**Mini digital steering servo for 1/12 scale race cars**

**Who and why**
- Racers of electric 1/12 cars on indoor carpet need a small servo that steers quickly and returns to the same line every lap.
- It is a premium product. Precision counts for more than cost.

**Performance**
- 7.4 V nominal, usable from 6.0 to 8.4 V.
- At 7.4 V: 0.36 N·m at stall and 0.12 N·m in running, which is 45 N and 15 N (1.5 kg) at a horn radius of 8 mm.
- 60° in about 0.1 s without load.
- Steering travel of at least 50° each way.
- No more than 1° of free play at the horn.

**Size and mass**
- 43 mm long and 40 mm high, horn and screw included. Case no wider than 13.5 mm.
- 25 g at most, without the lead.

**Must fit**
- Upright: rubber bushes with 4.2 mm necks, 33 × 5.6 mm apart.
- Lying on either broad face: M2 screws 33 mm apart. Racers who don't use this mount must be able to remove it with cutters.
- Horns with the Sanwa 23-tooth socket (5.9 mm) and an M3 screw. One horn is supplied, with 1.5 mm link holes at 8 mm radius.
- Receiver: three 0.64 mm square pins at 2.54 mm, with command pulses of 1 to 2 ms.

**Use**
- Carpet fibre and dust, no water.
- Hard knocks through the steering link.
- Gears can be changed at the track with a screwdriver.

**Volume and maker**
- 12,000 a year.
- The maker moulds small plastic and metal parts and assembles by hand.
- Its gear hob cuts no finer than module 0.3, and it cannot ream or grind holes under 2 mm.

---

**From the steering link back to the motor**

The ratings are set at 7.4 V, but a full pack gives 8.4 V. Stall then rises to 0.36 × 8.4 / 7.4 = 0.41 N·m, and the link pushes with 51 N at 8 mm. I size the load path for that.

A coreless motor of 10 × 15 mm gives 2.5 mN·m at stall and 21,000 rpm free at 7.4 V. Its winding has 9.5 ohms. Lead, bridge and shunt add about 0.3, so 2.4 mN·m remains. If the gears pass on 70 per cent, I need 0.36 / (0.0024 × 0.7) = 214:1. At 217:1 the output turns at 21,000 / 217 = 97 rpm, or 580°/s. Torque and speed just meet at this ratio, with little to trade either way.

Should the motor stand or lie? With its pins and pinion it is 17.4 mm long, and the feedback potentiometer beside it is 9 mm across. The bushes limit the body to 33 − 4.2 = 28.8 mm, about 27 mm inside. Lying down, the two would take 26.4 mm, leave only 0.6 mm for a cradle, and need a crown gear at the first mesh. Standing, motor and potentiometer sit side by side under a deck with 2.5 mm between them, and every gear above is a plain spur. The body comes to 27 × 12.1 mm.

**217:1 across a 12 mm case**

Every wheel must fit between the walls, so I hold them to 9.8 mm. Three stages would need 6:1 each. Even in a 13.5 mm case, with wheels of 11.2 mm, a 9:54 pair has a pinion root of 1.53 mm, which leaves no rim round a 1.5 mm bore. Four stages work: 9:48, 13:47 and 12:48 at module 0.2, then 11:31 at module 0.3.

The hob stops at module 0.3, and a 48-tooth wheel of that module would be 14.7 mm across. So the gears are moulded in metal, wheel and pinion in one, from 16MnCr5, and case-hardened. Plastic is out: the last mesh carries 0.41 / 0.00465 = 88 N, and 88 / (2.7 × 0.3) is 109 MPa before the tooth's form factor, already above acetal's strength. Pinions are shifted out by half a module and wheels in by as much. That frees the 9-tooth pinion of undercut and keeps the centres standard.

The first and third gears share a 1.49 mm pin, 6.3 mm from the output. The second could ride on the output's stem, but its pinion's root is 2.1 mm and the stem is 2.5 mm. It gets its own 0.99 mm pin, on a hood over the motor's pinion. Even with both tooth forces of full-pack stall, 88 and 33 N, halfway along the 8.5 mm between the middles of its seats, the main pin bends to 121 × 8.5 / 4 = 257 N·mm, or 790 MPa, which steel of 58 HRC carries, with a tensile strength of about 2,200 MPa. Its upper seat sees up to 88 N on 1.49 × 1.1 mm, a pressure of about 54 MPa on the plastic. Damp PA6-GF30 breaks at about 110 MPa, but creep in a warm case is to be tested.

**Holding the output without friction or play**

The link pushes above the case, so it levers on the shaft. The bearings' middles are 10.8 mm apart and the horn's face is 4.95 mm above the upper one. When link and tooth forces line up, the upper bearing carries 143 N; when they oppose, the lower carries 49 N. In a 6 mm plain bush with friction of 0.15, 143 N would cost 64 mN·m, a sixth of the torque. I use two ball bearings: an MR106 (6 × 10 × 2.5) under a lip in the top case, and an MR62ZZ (2 × 6 × 2.5) in the deck. Their static ratings, about 220 and 100 N, cover stall. The small one leaves room round it for the end stops.

Play is mostly made near the horn. Backlash is therefore 0.016 mm at the output and widens to 0.04 mm at the motor, where a tight mesh would stall it. The four meshes give 0.34° at the horn. Running fits bring the estimate to about 0.7°. Bores this small can't be reamed or ground, so they are sized before hardening and run on ground pins 0.01 mm smaller.

The potentiometer has 220° of track. Its hollow shaft floats in its body and grips the flatted stem, so it adds neither side load nor lost motion. A lug under the output gear meets two posts on the deck at ±90°, inside the track's ±110°.

**Three mouldings and two ways to mount**

The case is PA6-GF30, about 5 g. Aluminium has twice the density and would take a 22 g servo to about 27 g, over the limit. At 12,000 a year, moulds are reasonable, and they form the seats for bearings, pins and motor directly.

The top case pulls straight and parts under the ears, whose keyholes take the bushes. The middle case needs two slides for its broad faces and the cross holes of its four side lugs. The lugs are flush with those faces, so the servo lies flat, and a groove 0.4 mm deep at each root guides the cutters. The bottom cover carries a tongue that squeezes the rubber grommet round the lead. Four 1.4 × 23 mm screws clamp all three.

The horn is moulded acetal. Its side holes sit at 30° steps and the spline's teeth at 15.65°, so moving two teeth and one hole trims neutral by 1.3°.

The control board lies across the bottom, soldered to the motor's pins. It carries the controller, H-bridge, gate driver, regulator and current shunt. Without a fuse, a short on the board could set the lead alight from the car's pack, so a 2 A chip fuse sits on the underside where the supply comes in. Stall on a full pack takes 8.4 / 9.8 = 0.86 A, and the plug is rated for 3 A. The potentiometer's three wires are 38 mm long, so they can be soldered on the bench and coiled in two loops. The lead leaves through the output end to a bought three-pole plug.

**Building and opening it**

On the bench, motor, pinion, board, potentiometer wires and lead become one harness. Pins and lower bearing go into the deck, and the potentiometer is screwed in from below. Then the motor is bonded into its cradle, with the board on it and the grommet in its notch. All four gears drop on from above in plain view. The top case follows with its bearing, then cover, screws, label and horn. At the track, removing the horn and four screws bares the gears. The motor is bonded and soldered, so it isn't a track repair.

**Against the brief**

- **Stall torque:** 0.0024 × 217 × 0.7 = 0.36 N·m, with no reserve. Motor figures and efficiency are estimates, to be tested.
- **Running torque:** 0.12 N·m is a third of stall. Motor heat is to be tested.
- **Speed:** 60° in 0.103 s by calculation, without run-up or gear drag, to be tested with the motor.
- **Travel:** met for the 50° asked each way, with ±90° between stops, of which the firmware is to use ±60°.
- **Play:** about 0.7° as drawn, but near 1° at the middle of the tolerance bands, so every servo is tested. If lots use the whole bands, about a third could be sent back. That stays open: before release, the bores' band of 0.021 mm must be narrowed, or gears and pins paired by size. The pin centres must be held within 0.02 mm, which can only be reached by correcting the moulds at their trial.
- **Size:** met. 39 mm over the lugs (limit 43), 12.1 mm wide (13.5), and 36.3 mm from the screw heads underneath to the horn screw's top (40).
- **Mass:** about 22 g by estimate, to be weighed.
- **Mounts, spline and plug:** met in their sizes: 4.2 mm keyholes at 33 × 5.6 mm, 2.5 mm lug holes for M2 at 33 mm, 23 teeth on 5.9 mm with M3, 1.5 mm link holes at 8 mm radius, and sockets for 0.64 mm pins at 2.54 mm. The side lugs end 2.3 mm under the ears and reach past the body, so an upright mount in a plate's cutout needs them cut off. That cut is to be tested. Lying down, the horn's disc reaches 4.2 mm past the broad face, so the plate must leave room for it.
- **Supply range and command pulse:** to be tested, once the firmware exists.
- **Dust:** to be tested. The upper joint's lip is left off beside the first wheel, where there is no room for it. The upper bearing is open, guarded only by the 0.1 mm gap under the horn; if fibre gets in, it must have shields, which make it 3 mm wide and need 0.5 mm more height.
- **Gear change:** met for the three compound gears and the output gear, missed for the motor's pinion, which is bonded to its shaft. It sits under the second gear's hood with the motor glued in below, so there is no cheap cure, and the buyer must be asked whether the other four gears are enough.
- **Cost:** not costed.

Four weak spots remain. The stop posts should hold about 0.67 N·m, an estimate to be tested, but they don't buffer a run at full speed, and that blow must still be worked out. The fuse must also break a dead short from the car's pack, which is to be tested before the servo is released. Firmware must keep the output within ±60° and cut back a lasting stall, and that firmware is still to be written. Tooth flanks in the last two meshes are also highly stressed at stall, so gear life under knocks needs a test, as do the main pin, its upper seat and the upper bearing.

design.py (build123d, millimetres) builds the pieces and their assembly, and ends with product, the parts list, where each made piece names the folder of its shop programs. Its other words: bodies: what moves as one, the first standing still; joins: how the copies of a body hold; joints: a tree, each at 0 in the pose drawn; stops: copies that meet at the end of a range; couples: gears, screws, belts and cables; cables: drawn only; order: each copy with the way it comes from, and how far; show: about six seconds of the product at work; yearly: how many are made in a year; spec: the ratings, loads, sizes and flows of such a product; drives: what moves each axis; tools: tool points with their payload; tolerances: datums, sizes and fits that matter, by piece. Part 1 of 2:

FILE: design.py
"""Mini digital steering servo for 1/12 scale cars: coreless motor, four metal spur stages, 23-tooth output in two ball bearings."""

import math

from build123d import *


# Case. The three mouldings share one datum: the middle of the case's underside.
LENGTH, WIDTH, CORNER = 27, 12.1, 1.5
DRAFT = 0.5
DECK = 19
COVER_SEAM, FLOOR_WALL, INNER_EDGE = 1.5, 0.8, 0.3
ROOM_LENGTH, ROOM_WIDTH = 25.1, 10.35  # motor room at its mouth
GEAR_ROOM_LENGTH, GEAR_ROOM_WIDTH, CEILING = 25.3, 10.3, 26.15
LIP_WALL, LIP_HEIGHT, LIP_PLAY = 0.8, 0.7, 0.05
END_PANEL_DEPTH, EDGE_BLEND = 0.1, 0.2
SHOULDER, SHOULDER_STEP, SHOULDER_EDGE = 26.8, 0.1, 0.3
CROWN, CROWN_WIDTH, CROWN_SLOPE, CROWN_EDGE, RAMP_FOOT, RAMP_HEAD = 28, 10.4, 6, 0.4, -12.5, -10
CROWN_POCKET_X, CROWN_POCKET_WIDTH = -9.4, 8.2
BOSS_D, BOSS_TOP, BOSS_LIP = 11.6, 30, 0.8
LABEL_LENGTH, LABEL_WIDTH, LABEL_X, LABEL_THICK, LABEL_CORNER = 8, 9.8, -4.7, 0.1, 0.5

# Ears for rubber bushes, and side lugs whose holes pass M2 screws
MOUNT_PITCH = 33
EAR_SPAN, EAR_TOP, EAR_THICK, EAR_CORNER = 36.8, 22.7, 1.6, 1.7
EAR_HOLE, EAR_HOLE_PITCH, EAR_SLOT = 4.2, 5.6, 3
LUG_SPAN, LUG_BOTTOM, LUG_TOP, LUG_CORNER = 39, 8.7, 18.8, 1.5
LUG_GAP = 8.1
LUG_CLIP_X, LUG_CLIP_Z = 1.4, 2.8
LUG_HOLE, LUG_HOLE_Z = 2.5, 13.7
LUG_GROOVE_X, LUG_GROOVE_WIDTH, LUG_GROOVE_DEPTH = 13.9, 0.5, 0.4

# Case screws: thread-forming, 1.4 x 23
SCREW_D, SCREW_LENGTH, SCREW_HEAD_D, SCREW_HEAD_H = 1.4, 23, 2.7, 1.16
SCREW_PITCH_X, SCREW_PITCH_Y = 24, 9.1
SCREW_SEAT, SCREW_SEAT_R = 0.6, 1.6
SEAT_ROOF_R = 1.95  # top of the cone that covers each screw's seat inside the cover
SCREW_CLEAR, SCREW_PILOT, PILOT_DEPTH = 1.5, 1.1, 6.8
POST_R, WHEEL_ROOM_D = 1.6, 10.15
STAND = SCREW_HEAD_H - SCREW_SEAT  # the servo stands on its screw heads

# Fits, on the diameter
RUN_PLAY, SNUG_PLAY, PILOT_PLAY, GLUE_PLAY = 0.05, 0.02, 0.04, 0.1
FINE_PLAY, JOURNAL_PLAY = 0.01, 0.006  # ground pins in sized bores; ground g5 journals, which slide into their bearings
PRESS, PUSH = 0.02, 0.01  # steel in plastic: the bearings, and the thin pins, which are shut in between two blind seats
END_PLAY, LEAD_IN = 0.1, 0.15

# Bands of the gear train's fits. Moulded seats and thrust faces are held plus or minus, about the sizes to which the mould is corrected at its trial
PIN_SEAT_BAND, MOTOR_PILOT_BAND, BEARING_SEAT_BAND, THRUST_BAND = 0.031, 0.035, 0.046, 0.05
BORE_BAND = [-0.005, 0.016]  # sized to H7, then hardened

# Gear train, 217 : 1, with about 0.7 degrees of play at the horn. Each stage: module, pinion teeth, wheel teeth, wheel face
STAGES = [(0.2, 9, 48, 0.7), (0.2, 13, 47, 0.8), (0.2, 12, 48, 1.5), (0.3, 11, 31, 2.7)]
PRESSURE_ANGLE, SHIFT = 20, 0.5  # pinions are shifted out, wheels in
BACKLASH = [0.04, 0.03, 0.024, 0.016]  # by stage: widest at the motor, where a tight mesh would stall it and play hardly reaches the horn
PINION_THINNING = 0.008  # the wheels' teeth give the rest of the backlash
TOPPING, ROOT_ROUNDING = 0.1, 0.25  # in modules; pinions of under 12 teeth are topped to keep a land
CENTRES = [module * (pinion + wheel) / 2 for module, pinion, wheel, _ in STAGES]
RATIO = math.prod(wheel / pinion for _, pinion, wheel, _ in STAGES)
OUTPUT_X = 7.5
PIN_X = OUTPUT_X - CENTRES[3]  # carries the first and the third gear
SECOND_X = PIN_X - CENTRES[2]  # carries the second gear, on a hood over the motor's pinion
MOTOR_X = PIN_X - CENTRES[0]
# Undersides of the four wheels, and tops of the three compound gears. Every gear is drawn on its thrust face and can only rise,
# by the end play, so that 0.2 at least stays between two wheels
WHEEL_Z = [18.6, 20.8, 21.9, 23.7]
GEAR_TOP = [WHEEL_Z[2], 23.6, 26.5]
GEAR_NOSE = 0.1  # a plain thrust face above each pinion's teeth
GEAR_BORE = [1.5, 1, 1.5]
PIN_D, SECOND_PIN_D = (bore - FINE_PLAY for bore in GEAR_BORE[:2])
PIN_LENGTH, PIN_Z, PIN_BOSS_D, PIN_BOSS_TOP = 10, 18, 2.9, 19.7
SECOND_PIN_LENGTH, SECOND_PIN_Z = 6, 19.9
BELL_D, BELL_BORE, BELL_TOP = 4.6, 3.2, 20.4  # the first gear's hollow hub, over the pin's boss
WELL_D, WELL_Z = 10.04, 18.4  # the first wheel's room in the deck
HOOD_D, HOOD_ROOF, HOOD_TOP, THRUST_PAD_D = 5.8, 19.45, 20.55, 2.2
MOTOR_PINION_LENGTH, MOTOR_PINION_Z = 1, 18.3

# Output: MR106 bearing under the boss's lip, MR62ZZ in the deck, Sanwa 23-tooth spline, M3 thread
BEARING_BORE, BEARING_D, INNER_RING_D, OUTER_RING_BORE = 6, 10, 6.9, 9
LOWER_BORE, LOWER_D, LOWER_INNER_RING_D, LOWER_OUTER_RING_BORE = 2, 6, 3.2, 5
BEARING_WIDTH, RING_RELIEF = 2.5, 0.1
BEARING_Z, LOWER_Z = BOSS_TOP - BOSS_LIP - BEARING_WIDTH, WELL_Z - BEARING_WIDTH
LIP_BORE, LOWER_BOSS_D = INNER_RING_D + 2 * RING_RELIEF, 7.8
COLLAR_D, STEM_D, STEM_FLAT, STEM_END, STEM_RAMP = 6.7, 2.5, 1.5, 13.2, 0.6
SPLINE_TEETH, SPLINE_D, SPLINE_ROOT_D, SPLINE_TOP, SPLINE_PRESS = 23, 5.9, 5.3, 33.1, 0.015
THREAD_D, THREAD_PITCH, THREAD_DEPTH, TAP_DRILL, TAP_DRILL_DEPTH = 3, 0.5, 5, 2.5, 6
SWING = 90  # each way, to the stops
STOP_ANGLE, STOP_R, STOP_BOTTOM = 20, 4.7, 21.9  # the lug under the output gear
STOP_POST_TOP, STOP_WALL_TOP, STOP_WALL_R, STOP_ROOT = 23.1, 21.4, 5, 0.5  # two posts on the deck, the wall that braces them, and the radius between them

# Disc horn, and its JIS B 1111 binding head screw
HORN_D, HORN_FACE, HORN_THICK, HORN_EDGE = 20.5, 32.9, 1.3, 0.3
HUB_D, HUB_TOP_D, HUB_TOP = 8.8, 8, 33.9
SOCKET_D, SOCKET_NOSE_D, HORN_Z = 8.4, 8, BOSS_TOP + END_PLAY
HORN_HOLE, HORN_HOLE_R, HORN_HOLE_STEP, HORN_SCREW_CLEAR = 1.5, 8, 30, 3.2
HORN_SCREW_LENGTH, HORN_HEAD_D, HORN_HEAD_H, HORN_HEAD_RIM, HORN_CROSS = 5, 6.2, 1.8, 0.9, 4.2

# Coreless motor and feedback potentiometer, both under the deck
UNDER_DECK = WELL_Z - FLOOR_WALL
MOTOR_D, MOTOR_LENGTH, MOTOR_EDGE, MOTOR_BOSS_D, MOTOR_BOSS_H = 10, 14.5, 0.4, 4, 0.5  # 15 long over the boss
MOTOR_SHAFT_D, MOTOR_FLAT, MOTOR_RPM, MOTOR_OHMS = 0.8, 0.7, 21000, 9.5
CUP_D, CUP_WALL, CUP_LENGTH, CUP_FLOOR, CUP_DEPTH, AIR_GAP = 8.6, 0.45, 11, 0.8, 1.2, 0.15
MOTOR_PIN_PITCH, MOTOR_PIN_D, MOTOR_PIN_LENGTH = 6, 0.6, 1.2
CRADLE_WALL, CRADLE_DEPTH = 0.9, 6
POT_D, POT_HEIGHT, POT_Z, POT_PILOT_H = 9, 2.8, 15.2, 0.5
POT_SHAFT_D, POT_FLOAT = 3.4, 0.1  # the hollow shaft floats in the body, so that it takes no side load
POT_EAR_R, POT_EAR_ANGLE, POT_EAR_D, POT_EAR_THICK, POT_SCREW_LENGTH = 6, 145, 2.8, 0.8, 4
POT_EAR_Z = POT_Z - POT_HEIGHT + POT_EAR_THICK
POT_TAG_X, POT_TAG_LENGTH = 3.7, 1

# Control board, which stands on the motor's pins, and the potentiometer's wires
BOARD_LENGTH, BOARD_WIDTH, BOARD_THICK, BOARD_NOTCH_R = 24.7, 10.1, 0.8, 1.8
BOARD_TOP = UNDER_DECK - MOTOR_LENGTH
BOARD_Z = BOARD_TOP - BOARD_THICK
BOARD_PLAY = 0.25  # over the cover's lip: it takes up the motor's length, the board's thickness and the case's depth
RIB_X, RIB_WIDTH, RIB_REACH = 5.2, 0.8, 4.55
FUSE_X, FUSE_WIDTH, FUSE_LENGTH, FUSE_HEIGHT = 9.6, 1.6, 3.2, 0.8  # under the board, beside the supply's hole
POT_HOLE_X, LEAD_HOLE_X, WIRE_PITCH = 1.7, 7.8, 2
POT_WIRE_D, LOOP_R, LOOP_Z, LOOP_PITCH, LOOP_TURNS = 0.6, 2.3, 6, 0.68, 2
WIRE_HOLES = {"motor": (MOTOR_X, MOTOR_PIN_PITCH, 2, 0.8), "potentiometer": (POT_HOLE_X, WIRE_PITCH, 3, 0.6), "lead": (LEAD_HOLE_X, WIRE_PITCH, 3, 0.8)}  # x, pitch, count, d

# Lead, grommet and Z-type plug for 0.64 mm square pins at 2.54 mm
CORE_D, LEAD_Z = 1.3, 7
NOTCH_WIDTH, NOTCH_HEIGHT = 5.4, 3
NECK_WIDTH, NECK_HEIGHT, NECK_LENGTH = 5.7, 3.4, 0.9
FLANGE_HEIGHT, FLANGE_THICK, NOSE_WIDTH, NOSE_LENGTH = 4.6, 0.8, 6.6, 2.6
PLUG_WIDTH, PLUG_THICK, PLUG_LENGTH, PLUG_PITCH, PLUG_KEY = 8, 2.7, 14, 2.54, 0.5
PLUG_POCKET, PLUG_NOSE, PLUG_PIN, PLUG_WINDOW_Z = 1.8, 0.8, 0.64, 5.6
CONTACT_BOX, CONTACT_BOX_LENGTH, CONTACT_LENGTH = 1.7, 5.5, 11.5

LEAD_TURN = [(21, 1.5, 7.5), (24.5, 4.5, 5.5), (25, 8.5, 2.5), (22.5, 12, 1)]
COIL_X, COIL_Y, COIL_R, COIL_PITCH, COIL_DRIFT, COIL_TURNS = 17, 13, 6.5, 4.1, 2.5, 3
PLUG_X, PLUG_Y = 7, 25.5

UP = (Align.CENTER, Align.CENTER, Align.MIN)
DOWN = (Align.CENTER, Align.CENTER, Align.MAX)
END_WALL_X = LENGTH / 2 - END_PANEL_DEPTH


def level(z):
    return Plane.XY.offset(z)


def polar(radius, angle):
    return radius * math.cos(math.radians(angle)), radius * math.sin(math.radians(angle))


def from_below(x, y, z):
    return Plane((x, y, z), z_dir=(0, 0, -1))


def screw_places():
    return GridLocations(SCREW_PITCH_X, SCREW_PITCH_Y, 2, 2)


def tip_diameter(module, teeth, shift):
    return module * (teeth + 2 + 2 * shift - (2 * TOPPING if teeth < 12 else 0))


def root_diameter(module, teeth, shift):
    return module * (teeth - 2.5 + 2 * shift)


def flank(module, teeth, shift, thinning):
    """One flank from the root's rounding to the tip, as (radius, angle from the tooth's middle): radial under the base circle, then three points of the involute."""
    pressure = math.radians(PRESSURE_ANGLE)
    base = module * teeth / 2 * math.cos(pressure)
    root = root_diameter(module, teeth, shift) / 2 + ROOT_ROUNDING * module
    tip = tip_diameter(module, teeth, shift) / 2
    at_base = (math.pi / 2 + 2 * shift * math.tan(pressure) - thinning / module) / teeth + math.tan(pressure) - pressure
    start = max(base, root)
    rolls = [(r, math.acos(base / r)) for r in (start, (start + tip) / 2, tip)]
    points = [(r, math.degrees(at_base - math.tan(roll) + roll)) for r, roll in rolls]
    return [(root, points[0][1]), *points] if root < base else points


def gear_outline(module, teeth, shift, thinning=PINION_THINNING):
    """Spur teeth, with one tooth on +x."""
    side, pitch = flank(module, teeth, shift, thinning), 360 / teeth
    (root, foot), (tip, land) = side[0], side[-1]
    with BuildSketch(mode=Mode.PRIVATE) as outline:
        with BuildLine(mode=Mode.PRIVATE) as tooth:
            for hand in (-1, 1):
                points = [polar(r, hand * angle) for r, angle in side]
                ThreePointArc(points[-3:])
                if len(points) > 3:
                    Line(points[:2])
            ThreePointArc([polar(tip, angle) for angle in (-land, 0, land)])
            ThreePointArc(polar(root, foot), polar(root_diameter(module, teeth, shift) / 2, pitch / 2), polar(root, pitch - foot))
        make_face([edge.rotate(Axis.Z, k * pitch) for k in range(teeth) for edge in tooth.edges()])
    return outline.sketch


def spline_outline(play=0):
    """Sanwa output spline: 23 straight-flanked serrations."""
    pitch = 360 / SPLINE_TEETH
    tooth = [(SPLINE_ROOT_D, -0.4), (SPLINE_D, -0.12), (SPLINE_D, 0.12), (SPLINE_ROOT_D, 0.4)]
    with BuildSketch(mode=Mode.PRIVATE) as outline:
        Polygon(*[polar((d + play) / 2, (k + part) * pitch) for k in range(SPLINE_TEETH) for d, part in tooth], align=None)
    return outline.sketch


def post_places(radius):
    """Middles of four rounded squares, each of which wraps a screw and runs out past its corner."""
    return GridLocations(SCREW_PITCH_X + 2 * radius, SCREW_PITCH_Y + 2 * radius, 2, 2)


def notched_block(length, width, post_r, start, end, draft=DRAFT, rounded=False):
    """A block between two heights, drafted from the first, whose corners give way to the screw posts. A room's far end is rounded."""
    lean = abs(end - start) * math.tan(math.radians(draft))
    with BuildPart(mode=Mode.PRIVATE) as post:
        with BuildSketch(Plane((0, 0, end), z_dir=(0, 0, start - end))):
            Rectangle(4 * post_r + 2 * lean, 4 * post_r + 2 * lean)
        extrude(amount=abs(end - start), taper=draft)
        fillet(post.edges().filter_by(Plane.XY, reverse=True), post_r)
    with BuildPart(mode=Mode.PRIVATE) as block:
        with BuildSketch(level(start)):
            Rectangle(length, width)
        extrude(amount=end - start, taper=draft)
        with post_places(post_r):
            add(post.part, mode=Mode.SUBTRACT)
        if rounded:
            fillet(block.edges().group_by(Axis.Z)[-1 if end > start else 0], INNER_EDGE)
    return block.part


def sector(radius, angle):
    """A slice of a disc, centred on +x."""
    with BuildSketch(mode=Mode.PRIVATE) as outline:
        with BuildLine():
            arc = CenterArc((0, 0), radius, -angle / 2, angle)
            Polyline(arc @ 1, (0, 0), arc @ 0)
        make_face()
    return outline.sketch


def flatted_shaft(diameter, over_flat, play=0):
    """Section of a shaft's end with one flat, or of the hole that takes it."""
    with BuildSketch(mode=Mode.PRIVATE) as outline:
        Circle((diameter + play) / 2)
        with Locations((over_flat + (play - diameter) / 2, 0)):
            Rectangle(diameter, 2 * diameter, align=(Align.MIN, Align.CENTER), mode=Mode.SUBTRACT)
    return outline.sketch


def make_top_case():
    ear_under, lip_under = EAR_TOP - EAR_THICK, BOSS_TOP - BOSS_LIP
    with BuildPart() as case:
        # Ears, with keyholes that open to the ends
        with BuildSketch(level(ear_under)):
            RectangleRounded(EAR_SPAN, WIDTH, EAR_CORNER)
            with GridLocations(MOUNT_PITCH, EAR_HOLE_PITCH, 2, 2):
                Circle(EAR_HOLE / 2, mode=Mode.SUBTRACT)
            with GridLocations(MOUNT_PITCH + EAR_HOLE, EAR_HOLE_PITCH, 2, 2):
                Rectangle(EAR_HOLE, EAR_SLOT, mode=Mode.SUBTRACT)
        extrude(amount=EAR_THICK)
        fillet(case.edges().group_by(Axis.Z)[-1], EDGE_BLEND)
        # Skirt and gear cover
        with BuildSketch(level(ear_under)):
            RectangleRounded(LENGTH, WIDTH, CORNER)
        extrude(amount=DECK - ear_under, taper=DRAFT)
        with BuildSketch(level(EAR_TOP - EDGE_BLEND)):
            RectangleRounded(LENGTH - 2 * SHOULDER_STEP, WIDTH - 2 * SHOULDER_STEP, CORNER - SHOULDER_STEP)
        extrude(amount=SHOULDER - EAR_TOP + EDGE_BLEND, taper=DRAFT)
        fillet(case.edges().group_by(Axis.Z)[-1], SHOULDER_EDGE)
        # Crown, with its ramp at the label end and blended edges; its foot is cut off at the shoulder
        foot = SHOULDER - FLOOR_WALL
        run_out = FLOOR_WALL * (RAMP_HEAD - RAMP_FOOT) / (CROWN - SHOULDER)
        with BuildPart(mode=Mode.PRIVATE) as crown:
            with BuildSketch(Plane.YZ.offset(OUTPUT_X).shift_origin((OUTPUT_X, 0, foot))):
                Trapezoid(CROWN_WIDTH + 2 * FLOOR_WALL * math.tan(math.radians(CROWN_SLOPE)), CROWN - foot, 90 - CROWN_SLOPE, align=(Align.CENTER, Align.MIN))
            extrude(amount=-LENGTH)
            with BuildSketch(Plane.XZ):
                Polygon((-LENGTH, foot), (RAMP_FOOT - run_out, foot), (RAMP_HEAD, CROWN), (-LENGTH, CROWN), align=None)
            extrude(amount=WIDTH, both=True, mode=Mode.SUBTRACT)
            fillet(crown.edges().group_by(Axis.Z)[-1].sort_by(Axis.X)[0], CORNER)
            fillet([e for e in crown.edges() if e.center().Z > foot + CROWN_EDGE and e.center().X < OUTPUT_X - 1 and abs(e.center().Y) > 1], CROWN_EDGE)
            split(bisect_by=level(SHOULDER))
        add(crown.part)
        # Bearing boss, and a lobe over the gear pin
        with BuildSketch(level(CEILING)):
            with Locations((OUTPUT_X, 0)):
                Circle(BOSS_D / 2)
        extrude(amount=BOSS_TOP - CEILING, taper=DRAFT)
        fillet(case.edges().group_by(Axis.Z)[-1], EDGE_BLEND)
        with Locations((PIN_X, 0, SHOULDER)):
            Cylinder(PIN_BOSS_D / 2, PIN_Z + PIN_LENGTH + END_PLAY + FLOOR_WALL - SHOULDER, align=UP)
        # Gear room, cored out under the crown
        add(notched_block(GEAR_ROOM_LENGTH, GEAR_ROOM_WIDTH, POST_R, DECK, CEILING, rounded=True), mode=Mode.SUBTRACT)
        with BuildSketch(level(CEILING)):
            with Locations((CROWN_POCKET_X, 0)):
                RectangleRounded(OUTPUT_X - CROWN_POCKET_X, CROWN_POCKET_WIDTH, CORNER, align=(Align.MIN, Align.CENTER))
        extrude(amount=BEARING_Z - CEILING, taper=CROWN_SLOPE, mode=Mode.SUBTRACT)
        # Room of the output gear, and the bearing's seat: it is pressed in from inside, up to a lip that touches its outer ring only
        with BuildSketch(Plane.XZ.shift_origin((OUTPUT_X, 0, 0))):
            mouth, seat, lead = WHEEL_ROOM_D / 2, (BEARING_D - PRESS) / 2, BEARING_Z - LEAD_IN
            Polygon((0, DECK), (mouth, DECK), (mouth - (lead - DECK) * math.tan(math.radians(DRAFT)), lead), (seat, BEARING_Z + LEAD_IN), (seat, lip_under),
                    (LIP_BORE / 2, lip_under), (LIP_BORE / 2, BOSS_TOP), (0, BOSS_TOP), align=None)
        revolve(axis=Axis((OUTPUT_X, 0, 0), (0, 0, 1)), mode=Mode.SUBTRACT)
        # Thrust bosses of the third and the second gear, with seats that are a push fit on the pins
        for x, boss, top, pin, pin_top in ((PIN_X, THRUST_PAD_D, GEAR_TOP[2], PIN_D, PIN_Z + PIN_LENGTH), (SECOND_X, PIN_BOSS_D, GEAR_TOP[1], SECOND_PIN_D, SECOND_PIN_Z + SECOND_PIN_LENGTH)):
            with BuildSketch(level(top + END_PLAY)):
                with Locations((x, 0)):
                    Circle(boss / 2)
            extrude(amount=BEARING_Z - top, taper=-CROWN_SLOPE)
            with Locations(from_below(x, 0, top + END_PLAY)):
                CounterSinkHole((pin - PUSH) / 2, pin / 2 + LEAD_IN, pin_top - top)
        # Pilots of the case screws
        with Locations(from_below(0, 0, DECK)), screw_places():
            CounterSinkHole(SCREW_PILOT / 2, SCREW_D / 2, PILOT_DEPTH, counter_sink_angle=60)
    return case.part


def ear_places():
    """Middles of the potentiometer's ears, from its axis: the one that is screwed, and the one that sits on a peg."""
    return [polar(POT_EAR_R, hand * POT_EAR_ANGLE) for hand in (1, -1)]


def lug_bays():
    """The room between each pair of lugs, which widens upward."""
    with BuildPart(mode=Mode.PRIVATE) as bays:
        with BuildSketch(level(COVER_SEAM)):
            with GridLocations(2 * END_WALL_X + LENGTH, 0, 2, 1):
                Rectangle(LENGTH, LUG_GAP)
        extrude(amount=DECK - COVER_SEAM, taper=-DRAFT)
    return bays.part


def stop_way():
    """The room in which the output gear's lug swings, rounded at the root of each post."""
    with BuildPart(mode=Mode.PRIVATE) as way:
        with BuildSketch():
            add(sector(WIDTH, 2 * SWING + STOP_ANGLE))
            Circle(STEM_D / 2, mode=Mode.SUBTRACT)
        extrude(amount=WHEEL_Z[3] - STOP_WALL_TOP)
        fillet(way.edges().group_by(Axis.Z)[0].filter_by(GeomType.LINE), STOP_ROOT)
    return way.part


def make_middle_case():
    lug_root, lug_tip = LENGTH / 2 - CORNER, LUG_SPAN / 2
    with BuildPart() as case:
        with BuildSketch(level(COVER_SEAM)):
            RectangleRounded(LENGTH, WIDTH, CORNER)
        extrude(amount=DECK - COVER_SEAM)
        # Side lugs, flush with the broad faces so that they screw down flat
        with BuildSketch(Plane.XZ):
            Polygon((lug_root, LUG_BOTTOM), (lug_tip, LUG_BOTTOM), (lug_tip, LUG_TOP - LUG_CLIP_Z), (lug_tip - LUG_CLIP_X, LUG_TOP), (lug_root, LUG_TOP), align=None)
            fillet(vertices().group_by(Axis.X)[-1].sort_by(Axis.Y)[0], LUG_CORNER)
            with Locations((MOUNT_PITCH / 2, LUG_HOLE_Z)):
                Circle(LUG_HOLE / 2, mode=Mode.SUBTRACT)
            mirror(about=Plane.YZ)
        extrude(amount=WIDTH / 2, both=True)
        # The bay between each pair of lugs runs down the end wall as a shallow panel
        add(lug_bays(), mode=Mode.SUBTRACT)
        # A groove at each lug's root, where it is cut off if it is not wanted
        with BuildSketch(level(LUG_BOTTOM)):
            half, side = LUG_GROOVE_WIDTH / 2, WIDTH / 2
            Polygon((LUG_GROOVE_X - half, side), (LUG_GROOVE_X, side - LUG_GROOVE_DEPTH), (LUG_GROOVE_X + half, side), align=None)
            mirror(about=Plane.YZ)
            mirror(about=Plane.XZ)
        extrude(amount=DECK - LUG_BOTTOM, mode=Mode.SUBTRACT)
        # The lugs' outer edges and the mouths of their holes are blended
        fillet([e for e in case.edges() if abs(e.center().X) > LUG_GROOVE_X + LUG_GROOVE_WIDTH and math.isclose(abs(e.center().Y), side)], EDGE_BLEND)
        # Motor room
        add(notched_block(ROOM_LENGTH, ROOM_WIDTH, POST_R, COVER_SEAM, UNDER_DECK, rounded=True), mode=Mode.SUBTRACT)
        # Motor cradle, boss of the lower bearing, and a web between them that floors the gear pin's seat
        for x, d, depth in ((MOTOR_X, MOTOR_D + 2 * CRADLE_WALL, CRADLE_DEPTH), (OUTPUT_X, LOWER_BOSS_D, UNDER_DECK - POT_Z)):
            with BuildSketch(level(UNDER_DECK)):
                with Locations((x, 0)):
                    Circle(d / 2)
            extrude(amount=-depth, taper=DRAFT)
        with Locations((PIN_X, 0, UNDER_DECK)):
            Box(CENTRES[3], PIN_BOSS_D, FLOOR_WALL / 2, align=DOWN)
        # Two bosses for the potentiometer's ears, tied to the walls: one takes a screw, the other has a peg
        screwed, pegged = ((OUTPUT_X + x, y) for x, y in ear_places())
        with BuildSketch(level(POT_EAR_Z)):
            for x, y in (screwed, pegged):
                with Locations((x, y)):
                    Circle((POT_EAR_D - PILOT_PLAY) / 2)
                with Locations((x, math.copysign(ROOM_WIDTH / 2 - FLOOR_WALL / 2, y))):
                    Rectangle(POT_EAR_D - FLOOR_WALL, 2 * FLOOR_WALL)
        extrude(amount=UNDER_DECK - POT_EAR_Z)
        with Locations(from_below(*screwed, POT_EAR_Z)):
            CounterSinkHole(SCREW_PILOT / 2, SCREW_D / 2, POT_SCREW_LENGTH, counter_sink_angle=60)
        with Locations((*pegged, POT_EAR_Z)):
            Cone(SCREW_CLEAR / 2 - LEAD_IN, (SCREW_CLEAR - PILOT_PLAY) / 2, POT_EAR_THICK, align=DOWN)
        with BuildSketch(Plane.XZ.shift_origin((MOTOR_X, 0, UNDER_DECK))):
            seat = (MOTOR_D + GLUE_PLAY) / 2
            mouth = seat + CRADLE_DEPTH * math.tan(math.radians(DRAFT))
            Polygon((0, 0), (0, -CRADLE_DEPTH), (mouth, -CRADLE_DEPTH), (seat, -MOTOR_EDGE), (seat - MOTOR_EDGE, 0), align=None)
        revolve(axis=Axis((MOTOR_X, 0, 0), (0, 0, 1)), mode=Mode.SUBTRACT)
        # Two ribs keep the board from lifting
        with BuildSketch(level(BOARD_TOP + END_PLAY)):
            with Locations((RIB_X, 0)), GridLocations(0, 2 * RIB_REACH + RIB_WIDTH, 1, 2):
                Rectangle(RIB_WIDTH, RIB_WIDTH)
        extrude(amount=UNDER_DECK - BOARD_TOP, taper=-DRAFT)
        # Lips that locate the top case, left off beside the first wheel
        with BuildSketch(level(DECK)):
            outer = (GEAR_ROOM_LENGTH - SNUG_PLAY, GEAR_ROOM_WIDTH - SNUG_PLAY)
            Rectangle(*outer)
            Rectangle(*(size - 2 * LIP_WALL for size in outer), mode=Mode.SUBTRACT)
            with screw_places():
                Rectangle(2 * POST_R + SNUG_PLAY, 2 * POST_R + SNUG_PLAY, mode=Mode.SUBTRACT)
            with Locations((PIN_X, 0)):
                Rectangle(CENTRES[3], WIDTH, mode=Mode.SUBTRACT)
        extrude(amount=LIP_HEIGHT, taper=CROWN_SLOPE)
        # Two posts that stop the output gear's lug, and a wall of their full width between them
        with BuildSketch(level(DECK)):
            with Locations((OUTPUT_X, 0)):
                Circle(STOP_WALL_R)
                Rectangle(CENTRES[3] / 2, 2 * STOP_WALL_R, align=(Align.MAX, Align.CENTER))
        extrude(amount=STOP_POST_TOP - DECK, taper=DRAFT)
        with BuildSketch(level(DECK)):
            with Locations((OUTPUT_X, 0)):
                Circle(LOWER_D / 2 + LEAD_IN)
        extrude(amount=STOP_POST_TOP - DECK, taper=-DRAFT, mode=Mode.SUBTRACT)
        with Locations((OUTPUT_X, 0, STOP_WALL_TOP)):
            add(stop_way(), mode=Mode.SUBTRACT)
        # Hood over the motor's pinion, with the second gear's thrust pad
        with Locations((MOTOR_X, 0, DECK)):
            Cylinder(HOOD_D / 2, HOOD_TOP - DECK, align=UP)
        with Locations((SECOND_X, 0, HOOD_TOP)):
            Cylinder(THRUST_PAD_D / 2, WHEEL_Z[1] - HOOD_TOP, align=UP)
        # The well clears the way for the first and third wheels, and opens the hood's side; the gear pin's boss stands in it
        with BuildSketch(level(WELL_Z)):
            with Locations((PIN_X, 0)):
                Circle(WELL_D / 2)
        extrude(amount=WHEEL_Z[3] - WELL_Z, taper=-DRAFT, mode=Mode.SUBTRACT)
        with Locations((PIN_X, 0, WELL_Z)):
            Cylinder(PIN_BOSS_D / 2, PIN_BOSS_TOP - WELL_Z, align=UP)
        # Press seats of both pins and the lower bearing; pilots of motor and potentiometer
        for x, d, mouth, floor in ((PIN_X, PIN_D, PIN_BOSS_TOP, PIN_Z), (SECOND_X, SECOND_PIN_D, WHEEL_Z[1], SECOND_PIN_Z)):
            with Locations((x, 0, mouth)):
                CounterSinkHole((d - PUSH) / 2, d / 2 + LEAD_IN / 2, mouth - floor)
        with Locations((OUTPUT_X, 0, DECK)):
            CounterSinkHole((LOWER_D - PRESS) / 2, LOWER_D / 2 + LEAD_IN / 2, DECK - LOWER_Z, counter_sink_angle=30)
        for x, d, mouth, end in ((MOTOR_X, MOTOR_BOSS_D + FINE_PLAY, UNDER_DECK, HOOD_ROOF), (OUTPUT_X, LOWER_OUTER_RING_BORE + PILOT_PLAY, POT_Z, LOWER_Z)):
            with Locations(from_below(x, 0, mouth)):
                CounterSinkHole(d / 2, d / 2 + LEAD_IN, end - mouth, counter_sink_angle=120)
        # Screw holes, drafted from both ends to a waist
        half = (DECK - COVER_SEAM) / 2
        mouth = SCREW_CLEAR / 2 + half * math.tan(math.radians(DRAFT))
        with Locations(level(COVER_SEAM + half)), screw_places():
            Cone(SCREW_CLEAR / 2, mouth, half, align=UP, mode=Mode.SUBTRACT)
            Cone(mouth, SCREW_CLEAR / 2, half, align=DOWN, mode=Mode.SUBTRACT)
        # Notch for the grommet
        with BuildSketch(level(LEAD_Z + NOTCH_HEIGHT / 2)):
            with Locations((END_WALL_X, 0)):
                Rectangle(2 * CORNER, NOTCH_WIDTH)
        extrude(amount=COVER_SEAM - LEAD_Z - NOTCH_HEIGHT / 2, taper=-DRAFT, mode=Mode.SUBTRACT)
    return case.part


def make_bottom_cover():
    lip = (ROOM_LENGTH - 2 * LIP_PLAY, ROOM_WIDTH - 2 * LIP_PLAY)
    tray = [size - 2 * LIP_WALL for size in lip]
    lip_top = BOARD_Z - BOARD_PLAY
    with BuildPart() as cover:
        with BuildSketch(level(SCREW_SEAT)):
            RectangleRounded(LENGTH, WIDTH, CORNER)
            with GridLocations(2 * END_WALL_X + LENGTH, 0, 2, 1):
                Rectangle(LENGTH, LUG_GAP, mode=Mode.SUBTRACT)
        extrude(amount=COVER_SEAM - SCREW_SEAT)
        # Sole, with corners left free for the screw heads
        add(notched_block(2 * END_WALL_X, WIDTH, SCREW_SEAT_R, SCREW_SEAT, 0, CROWN_SLOPE))
        # Lip that enters the middle case and keeps the board from sinking
        add(notched_block(*lip, POST_R + LIP_PLAY, COVER_SEAM, lip_top, CROWN_SLOPE))
        # Round the screw posts the lip is left off, and the roofs of the screws' seats slope away under the bridge's transistors
        with BuildPart(mode=Mode.PRIVATE) as room:
            add(notched_block(*tray, POST_R, lip_top, FLOOR_WALL, rounded=True))
            with Locations(level(FLOOR_WALL)), screw_places():
                Cone(SEAT_ROOF_R + SCREW_SEAT, SEAT_ROOF_R, SCREW_SEAT, align=UP, mode=Mode.SUBTRACT)
        add(room.part, mode=Mode.SUBTRACT)
        # Tongue that closes the notch and squeezes the grommet
        with BuildSketch(level(COVER_SEAM)):
            with Locations((END_WALL_X, 0)):
                Rectangle(NECK_LENGTH, NOTCH_WIDTH, align=(Align.MAX, Align.CENTER))
        extrude(amount=LEAD_Z - NOTCH_HEIGHT / 2 - COVER_SEAM, taper=DRAFT)
        with Locations(level(COVER_SEAM)), screw_places():
            Hole((SCREW_CLEAR + RUN_PLAY) / 2, COVER_SEAM)
    return cover.part


def make_label():
    with BuildPart() as label:
        with BuildSketch():
            RectangleRounded(LABEL_LENGTH, LABEL_WIDTH, LABEL_CORNER)
        extrude(amount=LABEL_THICK)
    return label.part


def make_horn():
    face, hub_top = HORN_FACE - HORN_Z, HUB_TOP - HORN_Z
    under = face - HORN_THICK
    with BuildPart() as horn:
        with BuildSketch(Plane.XZ):
            Polygon((0, 0), (SOCKET_NOSE_D / 2, 0), (SOCKET_D / 2, under), (HORN_D / 2, under), (HORN_D / 2, face), (HUB_D / 2, face), (HUB_TOP_D / 2, hub_top), (0, hub_top), align=None)
            fillet([v for v in vertices() if v.X > 0 and v.Y > 0 and (v.X < HORN_D / 4 or v.Y > under + HORN_EDGE)], HORN_EDGE)
        revolve(axis=Axis.Z)
        # Socket, 3 mm deep and a thumb's push on the Sanwa 23-tooth spline, with a lead-in
        with BuildSketch():
            add(spline_outline(-SPLINE_PRESS))
        extrude(amount=SPLINE_TOP - HORN_Z, mode=Mode.SUBTRACT)
        Cone(BEARING_BORE / 2, SPLINE_ROOT_D / 2, HORN_EDGE, align=UP, mode=Mode.SUBTRACT)
        with Locations(level(hub_top)):
            Hole(HORN_SCREW_CLEAR / 2)
        # Link holes: one at each end, three at each side
        angles = [0, 180, *(side + k * HORN_HOLE_STEP for side in (90, 270) for k in (-1, 0, 1))]
        with Locations(level(face)), Locations([polar(HORN_HOLE_R, angle) for angle in angles]):
            Hole(HORN_HOLE / 2)
    return horn.part


def make_output_gear(grinding_stock=0, cored=None):
    """Spline, journal, gear, stop lug and stem in one, from the underside of the teeth"""
    module, _, teeth, face = STAGES[3]
    top, journal_top, collar, lug, shoulder, flat, end = (z - WHEEL_Z[3] for z in (SPLINE_TOP, BOSS_TOP, BEARING_Z - END_PLAY, STOP_BOTTOM, WELL_Z, LOWER_Z - LEAD_IN, STEM_END))
    upper, lower = ((bore - JOURNAL_PLAY) / 2 + grinding_stock for bore in (BEARING_BORE, LOWER_BORE))
    with BuildPart() as gear:
        with BuildSketch():
            add(gear_outline(module, teeth, -SHIFT, BACKLASH[3] - PINION_THINNING))
        extrude(amount=face)
        # The stem's shoulder stands on the lower bearing, and the collar meets the upper one if the horn is pulled
        with BuildSketch(Plane.XZ):
            stem_root = STEM_D / 2 - shoulder * math.tan(math.radians(DRAFT))
            Polygon((0, end), (lower - LEAD_IN, end), (lower, end + STEM_RAMP), (lower, shoulder), (STEM_D / 2, shoulder), (stem_root, 0), (COLLAR_D / 2, 0),
                    (COLLAR_D / 2, collar), (upper, collar), (upper, journal_top), (0, journal_top), align=None)
        revolve(axis=Axis.Z)
        with BuildSketch():
            add(sector(STOP_R, STOP_ANGLE))
        extrude(amount=lug)
        # Sanwa 23-tooth spline, 3.1 mm proud of the case, with a lead-in
        with BuildSketch(level(journal_top)):
            add(spline_outline())
        extrude(amount=top - journal_top)
        with BuildSketch(Plane.XZ):
            Polygon((BEARING_BORE / 2, top - HORN_EDGE), (BEARING_BORE / 2, top), (BEARING_BORE / 2 - HORN_EDGE, top), align=None)
        revolve(axis=Axis.Z, mode=Mode.SUBTRACT)
        # Flat below the lower bearing: its ramp turns the potentiometer's shaft into line as it enters
        with BuildSketch(Plane.XZ):
            across = STEM_FLAT - (LOWER_BORE - JOURNAL_PLAY) / 2
            Polygon((across - 2 * LEAD_IN, end), (STEM_D, end), (STEM_D, flat), (across, flat), (across, end + STEM_RAMP), align=None)
        extrude(amount=STEM_D, both=True, mode=Mode.SUBTRACT)
        # M3 for the horn screw
        with Locations(level(top)):
            if cored:
                Hole(cored / 2, THREAD_DEPTH + THREAD_PITCH)
            else:
                Hole(THREAD_D / 2, THREAD_DEPTH)
                Hole(TAP_DRILL / 2, TAP_DRILL_DEPTH)
    return gear.part


def compound_gear(number, bore, bell=False):
    """Wheel and pinion in one. Teeth of module 0.2 are moulded in metal, as they are too fine for the hob"""
    (module, _, teeth, face), (pinion_module, pinion_teeth, _, _) = STAGES[number:number + 2]
    length = GEAR_TOP[number] - WHEEL_Z[number]
    thrust_face = PIN_BOSS_TOP - WHEEL_Z[number] if bell else 0
    with BuildPart() as gear:
        with BuildSketch():
            add(gear_outline(module, teeth, -SHIFT, BACKLASH[number] - PINION_THINNING))
        extrude(amount=face)
        with BuildSketch(level(face)):
            add(gear_outline(pinion_module, pinion_teeth, SHIFT))
        extrude(amount=length - GEAR_NOSE - face)
        Cylinder((root_diameter(pinion_module, pinion_teeth, SHIFT) - SNUG_PLAY) / 2, length, align=UP)
        if bell:
            Cylinder(BELL_D / 2, BELL_TOP - WHEEL_Z[number], align=UP)
            Cylinder(BELL_BORE / 2, thrust_face, align=UP, mode=Mode.SUBTRACT)
        with Locations(from_below(0, 0, thrust_face)):
            CounterSinkHole(bore / 2, GEAR_BORE[number] / 2 + LEAD_IN / 2, length)
    return gear.part


def make_first_gear(bore=GEAR_BORE[0]):
    """Runs on the gear pin; its hollow hub lets the pin's boss reach up close to the loaded gear"""
    return compound_gear(0, bore, bell=True)


def make_second_gear(bore=GEAR_BORE[1]):
    """Runs on the second pin"""
    return compound_gear(1, bore)


def make_third_gear(bore=GEAR_BORE[2]):
    """Runs on the gear pin, on top of the first gear"""
    return compound_gear(2, bore)


def make_motor_pinion(play=SNUG_PLAY):
    """Driven by the flat on the motor's shaft, and held by retaining compound"""
    module, teeth, _, _ = STAGES[0]
    with BuildPart() as pinion:
        with BuildSketch():
            add(gear_outline(module, teeth, SHIFT))
            add(flatted_shaft(MOTOR_SHAFT_D, MOTOR_FLAT, play), mode=Mode.SUBTRACT)
        extrude(amount=MOTOR_PINION_LENGTH)
    return pinion.part


def make_control_board():
    with BuildPart() as board:
        with BuildSketch():
            Rectangle(BOARD_LENGTH, BOARD_WIDTH)
            with post_places(BOARD_NOTCH_R):
                RectangleRounded(4 * BOARD_NOTCH_R, 4 * BOARD_NOTCH_R, BOARD_NOTCH_R, mode=Mode.SUBTRACT)
            for x, pitch, count, d in WIRE_HOLES.values():
                with Locations((x, 0)), GridLocations(0, pitch, 1, count):
                    Circle(d / 2, mode=Mode.SUBTRACT)
        extrude(amount=BOARD_THICK)
    return board.part


def make_grommet():
    """Along x, from the outside of the end wall. The notch squeezes its rubber by a fifth, so that it grips the lead"""
    with BuildPart() as grommet:
        with BuildSketch(Plane.YZ):
            RectangleRounded(NOSE_WIDTH, FLANGE_HEIGHT, FLANGE_THICK)
        with BuildSketch(Plane.YZ.offset(NOSE_LENGTH)):
            RectangleRounded(NECK_WIDTH, NECK_HEIGHT, FLANGE_THICK)
        loft()
        with BuildSketch(Plane.YZ):
            Rectangle(NECK_WIDTH, NECK_HEIGHT)
        extrude(amount=-NECK_LENGTH)
        with BuildSketch(Plane.YZ.offset(-NECK_LENGTH)):
            Rectangle(NECK_WIDTH, FLANGE_HEIGHT)
        extrude(amount=-FLANGE_THICK)
        with BuildSketch(Plane.YZ):
            SlotOverall(3 * CORE_D, CORE_D)
        extrude(amount=NOSE_LENGTH, both=True, mode=Mode.SUBTRACT)
    return grommet.part


# Bought parts


def winding_cup(gap=0):
    """The ironless winding on its commutator disc, or the room in which it turns."""
    with BuildPart(mode=Mode.PRIVATE) as cup:
        with Locations(level(-CUP_DEPTH + gap)):
            Cylinder(CUP_D / 2 + gap, CUP_LENGTH + 2 * gap, align=DOWN)
            Cylinder(CUP_D / 2 - CUP_WALL - gap, CUP_LENGTH - CUP_FLOOR, align=DOWN, mode=Mode.SUBTRACT)
    return cup.part


def make_motor_stator():
    """Can, inner magnet and insulating end cap with two solder pins, from the front face."""
    with BuildPart() as motor:
        Cylinder(MOTOR_D / 2, MOTOR_LENGTH, align=DOWN)
        chamfer(motor.edges().group_by(Axis.Z)[-1], MOTOR_EDGE)
        Cylinder(MOTOR_BOSS_D / 2, MOTOR_BOSS_H, align=UP)
        with Locations(level(-MOTOR_LENGTH)), GridLocations(0, MOTOR_PIN_PITCH, 1, 2):
            Cylinder(MOTOR_PIN_D / 2, MOTOR_PIN_LENGTH, align=DOWN)
        with Locations(level(MOTOR_BOSS_H)):
            Hole((MOTOR_SHAFT_D + FINE_PLAY) / 2, MOTOR_LENGTH)
        add(winding_cup(AIR_GAP), mode=Mode.SUBTRACT)
    return motor.part


def make_motor_rotor():
    """The pinion stops on the end of the shaft's flat."""
    shoulder = MOTOR_PINION_Z - UNDER_DECK
    with BuildPart() as rotor:
        with Locations(level(shoulder)):
            Cylinder(MOTOR_SHAFT_D / 2, shoulder + MOTOR_LENGTH - MOTOR_BOSS_H, align=DOWN)
        with BuildSketch(level(shoulder)):
            add(flatted_shaft(MOTOR_SHAFT_D, MOTOR_FLAT))
        extrude(amount=MOTOR_PINION_LENGTH)
        chamfer(rotor.edges().group_by(Axis.Z)[-1], 0.08)
        add(winding_cup())
    return rotor.part


def hollow_shaft(gap=0):
    """The potentiometer's shaft with its wiper disc, or the room in which it floats."""
    with BuildPart(mode=Mode.PRIVATE) as shaft:
        with Locations(level(POT_PILOT_H)):
            Cylinder(POT_SHAFT_D / 2 + gap, POT_HEIGHT + gap / 2, align=DOWN)
        with Locations(level(-POT_HEIGHT / 2)):
            Cylinder(POT_SHAFT_D + gap, POT_PILOT_H + gap / 2)
    return shaft.part


def make_potentiometer_body():
    """From its front face, which carries the pilot; two ears and three tags are at its back."""
    with BuildPart() as pot:
        Cylinder(POT_D / 2, POT_HEIGHT, align=DOWN)
        chamfer(pot.edges().group_by(Axis.Z)[-1], 0.3)
        Cylinder(LOWER_OUTER_RING_BORE / 2, POT_PILOT_H, align=UP)
        with BuildSketch(level(-POT_HEIGHT)):
            for x, y in ear_places():
                SlotCenterPoint((0.75 * x, 0.75 * y), (x, y), POT_EAR_D)
            with Locations(ear_places()):
                Circle(SCREW_CLEAR / 2, mode=Mode.SUBTRACT)
        extrude(amount=POT_EAR_THICK)
        with Locations((POT_TAG_X - OUTPUT_X, 0, -POT_HEIGHT)), GridLocations(0, WIRE_PITCH, 1, 3):
            Box(0.3, 0.7, POT_TAG_LENGTH, align=DOWN)
        add(hollow_shaft(POT_FLOAT), mode=Mode.SUBTRACT)
    return pot.part


def make_potentiometer_shaft():
    """Acetal. Its socket grips the flatted end of the output gear's stem without play."""
    with BuildPart() as shaft:
        add(hollow_shaft())
        with BuildSketch():
            add(flatted_shaft(LOWER_BORE - JOURNAL_PLAY, STEM_FLAT, -PRESS))
        extrude(amount=POT_HEIGHT, both=True, mode=Mode.SUBTRACT)
        chamfer(shaft.faces().sort_by(Axis.Z)[-1].inner_wires()[0].edges(), 2 * LEAD_IN)
    return shaft.part


def inner_ring(bore, outside):
    with BuildPart() as ring:
        Cylinder(outside / 2, BEARING_WIDTH, align=UP)
        Hole(bore / 2)
        chamfer(ring.edges().filter_by(GeomType.CIRCLE).group_by(SortBy.RADIUS)[0], RING_RELIEF)
    return ring.part


def outer_ring(inside, bore, outside):
    """Drawn in one with the balls and their cage or shields"""
    with BuildPart() as ring:
        Cylinder(outside / 2, BEARING_WIDTH, align=UP)
        chamfer(ring.edges().filter_by(GeomType.CIRCLE), RING_RELIEF)
        Hole((inside + FINE_PLAY) / 2)
        with Locations(level(0), level(BEARING_WIDTH)):
            Cylinder(bore / 2, 3 * RING_RELIEF, mode=Mode.SUBTRACT)
    return ring.part


def make_bearing_inner_ring():
    return inner_ring(BEARING_BORE, INNER_RING_D)


def make_bearing_outer_ring():
    return outer_ring(INNER_RING_D, OUTER_RING_BORE, BEARING_D)


def make_lower_bearing_inner_ring():
    return inner_ring(LOWER_BORE, LOWER_INNER_RING_D)


def make_lower_bearing_outer_ring():
    return outer_ring(LOWER_INNER_RING_D, LOWER_OUTER_RING_BORE, LOWER_D)


def straight_pin(diameter, length):
    with BuildPart() as pin:
        Cylinder(diameter / 2, length, align=UP)
        chamfer(pin.edges().filter_by(GeomType.CIRCLE), diameter / 10)
    return pin.part


def make_gear_pin():
    return straight_pin(PIN_D, PIN_LENGTH)


def make_second_pin():
    return straight_pin(SECOND_PIN_D, SECOND_PIN_LENGTH)


def cross_recess(span, depth):
    """A Phillips recess, from z = 0 down."""
    with BuildPart(mode=Mode.PRIVATE) as recess:
        with BuildSketch():
            Rectangle(span, span / 4)
            Rectangle(span / 4, span)
            Rectangle(span / 2, span / 2, rotation=45)
        extrude(amount=-depth)
        Cone(span / 6, span / 2, depth, align=DOWN, mode=Mode.INTERSECT)
    return recess.part


def make_horn_screw():
    r = HORN_HEAD_D / 2
    with BuildPart() as screw:
        with BuildSketch(Plane.XZ):
            with BuildLine():
                Polyline((0, HORN_HEAD_H), (0, -HORN_SCREW_LENGTH), (THREAD_D / 2 - 0.35, -HORN_SCREW_LENGTH), (THREAD_D / 2, 0.35 - HORN_SCREW_LENGTH), (THREAD_D / 2, 0), (r, 0), (r - 0.1, HORN_HEAD_RIM))
                TangentArc((0, HORN_HEAD_H), (r - 0.1, HORN_HEAD_RIM), tangent=(1, 0))
            make_face()
            fillet([v for v in vertices() if v.X > r / 2 and v.Y > 0], 0.5)
        revolve(axis=Axis.Z)
        with Locations(level(HORN_HEAD_H)):
            add(cross_recess(HORN_CROSS, HORN_HEAD_H), rotation=(0, 0, 45), mode=Mode.SUBTRACT)
    return screw.part


def tapping_screw(length):
    r, head = SCREW_D / 2, SCREW_HEAD_D / 2
    with BuildPart() as screw:
        with BuildSketch(Plane.XZ):
            Polygon((0, SCREW_HEAD_H), (0, -length), (0.15, -length), (r, 0.8 * SCREW_D - length), (r, 0), (head, 0), (head, SCREW_HEAD_H), align=None)
            fillet(vertices().group_by(Axis.X)[-1].sort_by(Axis.Y)[-1], 0.7)
        revolve(axis=Axis.Z)
        with Locations(level(SCREW_HEAD_H)):
            add(cross_recess(SCREW_D, 0.9), mode=Mode.SUBTRACT)
    return screw.part


def make_case_screw():
    return tapping_screw(SCREW_LENGTH)


def make_potentiometer_screw():
    return tapping_screw(POT_SCREW_LENGTH)


def make_fuse():
    """Chip fuse, from the board's underside down."""
    with BuildPart() as fuse:
        Box(FUSE_WIDTH, FUSE_LENGTH, FUSE_HEIGHT, align=DOWN)
    return fuse.part


def make_plug_housing():
    """From its nose; two bevelled edges key it in the receiver."""
    with BuildPart() as plug:
        Box(PLUG_THICK, PLUG_WIDTH, PLUG_LENGTH, align=UP)
        chamfer(plug.edges().filter_by(Axis.Z).group_by(Axis.X)[0], PLUG_KEY)
        with GridLocations(0, PLUG_PITCH, 1, 3):
            Box(PLUG_PIN + 0.3, PLUG_PIN + 0.3, PLUG_NOSE, align=UP, mode=Mode.SUBTRACT)
            with Locations((0, 0, PLUG_NOSE)):
                Box(PLUG_POCKET, PLUG_POCKET, PLUG_LENGTH, align=UP, mode=Mode.SUBTRACT)
            with Locations((PLUG_THICK / 2, 0, PLUG_WINDOW_Z)):
                Box(PLUG_THICK / 2, PLUG_POCKET, PLUG_POCKET, align=DOWN, mode=Mode.SUBTRACT)
    return plug.part


def make_plug_contact():
    """Socket, lance and crimp barrel, from the housing's nose."""
    with BuildPart() as contact:
        with Locations(level(PLUG_NOSE)):
            Box(CONTACT_BOX, CONTACT_BOX, CONTACT_BOX_LENGTH, align=UP)
            Cylinder(CONTACT_BOX / 2 - 0.05, CONTACT_LENGTH, align=UP)
            Box(PLUG_PIN, PLUG_PIN, CONTACT_BOX_LENGTH, align=UP, mode=Mode.SUBTRACT)
        with BuildSketch(Plane.XZ):
            Polygon((CONTACT_BOX / 2, PLUG_WINDOW_Z - PLUG_POCKET), (PLUG_THICK / 2 - 0.1, PLUG_WINDOW_Z), (CONTACT_BOX / 2, PLUG_WINDOW_Z), align=None)
        extrude(amount=PLUG_PIN / 2, both=True)
        with Locations(level(PLUG_NOSE + CONTACT_LENGTH)):
            Hole(CORE_D / 2, CONTACT_LENGTH / 3)
    return contact.part


def mesh_angles():
    """How far the motor pinion, the three compound gears and the output gear are turned when the horn is at neutral."""
    angles = [0]
    for (_, small, large, _), toward in zip(reversed(STAGES), (180, 180, 0, 180)):
        angles.insert(0, (toward + 180 + 180 / small - (angles[0] - toward) * large / small) % 360)
    return angles


def at(x, y, z):
    """A point given from the case's datum, in the product's frame."""
    return [x, y, z + STAND]


def place(x, z, turn=0):
    return Location(at(x, 0, z), (0, 0, turn))

PLUG = Plane((PLUG_X, PLUG_Y, PLUG_THICK / 2), x_dir=(0, 0, 1), z_dir=(1, 0, 0)).location

if __name__ == "__main__":
    turns = mesh_angles()
    case_screw, contact = make_case_screw(), make_plug_contact()
    assembly = Compound(children=[
        place(0, 0) * make_middle_case(),  # Middle case-1
        place(0, 0) * make_top_case(),  # Top case-1
        place(0, 0) * make_bottom_cover(),  # Bottom cover-1
        *[place(0, SCREW_SEAT) * corner * Rot(180, 0, 0) * case_screw for corner in screw_places()],  # Case screw
        place(LABEL_X, CROWN) * make_label(),  # Label-1
        place(MOTOR_X, UNDER_DECK) * make_motor_stator(),  # Motor stator-1
        place(MOTOR_X, UNDER_DECK, turns[0]) * make_motor_rotor(),  # Motor rotor-1
        place(MOTOR_X, MOTOR_PINION_Z, turns[0]) * make_motor_pinion(),  # Motor pinion-1
        place(PIN_X, PIN_Z) * make_gear_pin(),  # Gear pin-1
        place(SECOND_X, SECOND_PIN_Z) * make_second_pin(),  # Second pin-1
        place(PIN_X, WHEEL_Z[0], turns[1]) * make_first_gear(),  # First gear-1
        place(SECOND_X, WHEEL_Z[1], turns[2]) * make_second_gear(),  # Second gear-1
        place(PIN_X, WHEEL_Z[2], turns[3]) * make_third_gear(),  # Third gear-1
        place(OUTPUT_X, WHEEL_Z[3]) * make_output_gear(),  # Output gear-1
        place(OUTPUT_X, BEARING_Z) * make_bearing_inner_ring(),  # Bearing inner ring-1
        place(OUTPUT_X, BEARING_Z) * make_bearing_outer_ring(),  # Bearing outer ring-1
        place(OUTPUT_X, LOWER_Z) * make_lower_bearing_inner_ring(),  # Lower bearing inner ring-1
        place(OUTPUT_X, LOWER_Z) * make_lower_bearing_outer_ring(),  # Lower bearing outer ring-1
        place(OUTPUT_X, HORN_Z) * make_horn(),  # Horn-1
        place(OUTPUT_X, HUB_TOP) * make_horn_screw(),  # Horn screw-1
        place(OUTPUT_X, POT_Z) * make_potentiometer_body(),  # Potentiometer body-1
        place(OUTPUT_X, POT_Z) * make_potentiometer_shaft(),  # Potentiometer shaft-1
        place(OUTPUT_X, POT_Z - POT_HEIGHT) * Pos(*ear_places()[0]) * Rot(180, 0, 0) * make_potentiometer_screw(),  # Potentiometer screw-1
        place(0, BOARD_Z) * make_control_board(),  # Control board-1
        place(FUSE_X, BOARD_Z) * make_fuse(),  # Fuse-1
        place(END_WALL_X, LEAD_Z) * make_grommet(),  # Grommet-1
        PLUG * make_plug_housing(),  # Plug housing-1
        *[PLUG * Pos(0, k * PLUG_PITCH, 0) * contact for k in (-1, 0, 1)],  # Plug contact
    ])


def coil_point(turns):
    """The lead's middle core, so many turns along the coil."""
    across, up = polar(COIL_R, -90 - 360 * turns)
    return Vector(COIL_X + COIL_DRIFT * turns + across, COIL_Y + COIL_PITCH * turns, COIL_R + CORE_D + up)


def lead_core(k):
    """Black (-1), red (0) or blue (1): from its hole in the board to its contact in the plug. The ribbon is split at both ends."""
    way = [["case", at(LEAD_HOLE_X, k * WIRE_PITCH, BOARD_TOP), [0, 0, 1]]]
    way += [["case", at(x, k * CORE_D, LEAD_Z), [1, 0, 0]] for x in (END_WALL_X - NECK_LENGTH - FLANGE_THICK, END_WALL_X + NOSE_LENGTH)]
    line = [Vector(at(END_WALL_X + NOSE_LENGTH, 0, LEAD_Z)), *map(Vector, LEAD_TURN), *(coil_point(n / 6) for n in range(6 * COIL_TURNS + 1))]
    for before, point, after in zip(line, line[1:], line[2:]):
        ahead = (after - before).normalized()
        across = (Vector(0, 1, 0) - ahead * ahead.Y).normalized()
        way.append(["case", list(point + across * k * CORE_D), list(ahead)])
    return way + [["case", list((PLUG * Pos(0, -k * PLUG_PITCH, z)).position), [-1, 0, 0]] for z in (PLUG_LENGTH, PLUG_NOSE + CONTACT_LENGTH)]


def potentiometer_wire(k):
    """38 mm long, so that it is soldered on the bench and the potentiometer is screwed in before the board follows; the slack lies in two loops."""
    way = [["case", at(POT_TAG_X, k * WIRE_PITCH, POT_Z - POT_HEIGHT - POT_TAG_LENGTH), [0, 0, -1]]]
    for n in range(6 * LOOP_TURNS + 1):
        (x, z), (ahead_x, ahead_z) = polar(LOOP_R, 180 + 60 * n), polar(1, 270 + 60 * n)
        y = k * WIRE_PITCH + LOOP_PITCH * (LOOP_TURNS / 2 - n / 6)
        way.append(["case", at(POT_HOLE_X + LOOP_R + x, y, LOOP_Z + z), [ahead_x, -LOOP_PITCH / (math.tau * LOOP_R), ahead_z]])
    return way + [["case", at(POT_HOLE_X, k * WIRE_PITCH, BOARD_TOP), [0, 0, -1]]]


def held_seat(x, z, d, band):
    return {"at": [x, 0, z], "d": d, "size": [-band, band]}


def held_thrust_face(x, z):
    return {"at": [x, THRUST_PAD_D / 2 - LEAD_IN, z], "place": THRUST_BAND}


def held_bore(z, d):
    return {"features": [{"at": [0, 0, z], "d": d, "size": BORE_BAND}]}


MOTOR = f"coreless DC motor 10 x 15 mm with solder pins, 7.4 V 1.4 W, {MOTOR_RPM} rpm, {MOTOR_OHMS} ohms, stall 2.5 mNm 0.78 A, 0.8 mm flatted shaft"
POT = "servo potentiometer 5k linear, 9 mm with two ears, 220 degrees, floating hollow shaft for a 2 mm flatted spindle"
BEARING = "ball bearing MR106 6x10x2.5, greased"
LOWER_BEARING = "shielded ball bearing MR62ZZ 2x6x2.5"
GEAR_STEEL = "case-hardening steel 16MnCr5"
CONNECTOR = "receiver plug Z type for supply and signal, 3 poles at 2.54 mm, 8.4 V 3 A"
BLACK = "#26282a plastic"
Z = [0, 0, 1]
BELOW = [0, 0, -1]

product = {
    "name": "Mini digital steering servo",
    "yearly": 12000,
    "pieces": {
        "Top case": {"folder": "top_case", "material": "PA6-GF30", "finish": BLACK},
        "Middle case": {"folder": "middle_case", "material": "PA6-GF30", "finish": BLACK},
        "Bottom cover": {"folder": "bottom_cover", "material": "PA6-GF30", "finish": BLACK},
        "Label": {"folder": "label", "material": "PET", "finish": "#d9b45a plastic"},
        "Horn": {"folder": "horn", "material": "acetal (POM)", "finish": "white plastic"},
        "Output gear": {"folder": "output_gear", "material": GEAR_STEEL, "finish": "steel"},
        "Third gear": {"folder": "third_gear", "material": GEAR_STEEL, "finish": "steel"},
        "Second gear": {"folder": "second_gear", "material": GEAR_STEEL, "finish": "steel"},
        "First gear": {"folder": "first_gear", "material": GEAR_STEEL, "finish": "steel"},
        "Motor pinion": {"folder": "motor_pinion", "material": GEAR_STEEL, "finish": "steel"},
        "Control board": {"folder": "control_board", "material": "FR4", "finish": "green plastic"},
        "Grommet": {"folder": "grommet", "material": "rubber NBR", "finish": "black rubber"},
        "Motor stator": {"bought": MOTOR, "material": "steel", "finish": "nickel", "grams": 5},
        "Motor rotor": {"bought": MOTOR, "material": "copper", "finish": "copper", "grams": 0.9},
        "Potentiometer body": {"bought": POT, "material": "PBT-GF30", "finish": "dark green plastic", "grams": 0.4},
        "Potentiometer shaft": {"bought": POT, "material": "acetal (POM)", "finish": "white plastic", "grams": 0.05},
        "Bearing inner ring": {"bought": BEARING, "material": "bearing steel 100Cr6", "finish": "steel", "grams": 0.17},
        "Bearing outer ring": {"bought": BEARING, "material": "bearing steel 100Cr6", "finish": "steel", "grams": 0.4},
        "Lower bearing inner ring": {"bought": LOWER_BEARING, "material": "bearing steel 100Cr6", "finish": "steel", "grams": 0.09},
        "Lower bearing outer ring": {"bought": LOWER_BEARING, "material": "bearing steel 100Cr6", "finish": "steel", "grams": 0.24},
        "Gear pin": {"bought": "hardened and ground straight pin 1.49 h4 x 10, 58 HRC", "material": "bearing steel 100Cr6", "finish": "steel", "grams": 0.14},
        "Second pin": {"bought": "hardened and ground straight pin 0.99 h4 x 6, 58 HRC", "material": "bearing steel 100Cr6", "finish": "steel", "grams": 0.04},
        "Fuse": {"bought": "chip fuse 1206, 2 A fast, 32 V DC", "material": "FR4", "finish": "white plastic", "grams": 0.01},
        "Case screw": {"bought": "TAPPING 1.4x23", "finish": "blackened steel"},
        "Potentiometer screw": {"bought": "TAPPING 1.4x4", "finish": "zinc steel"},
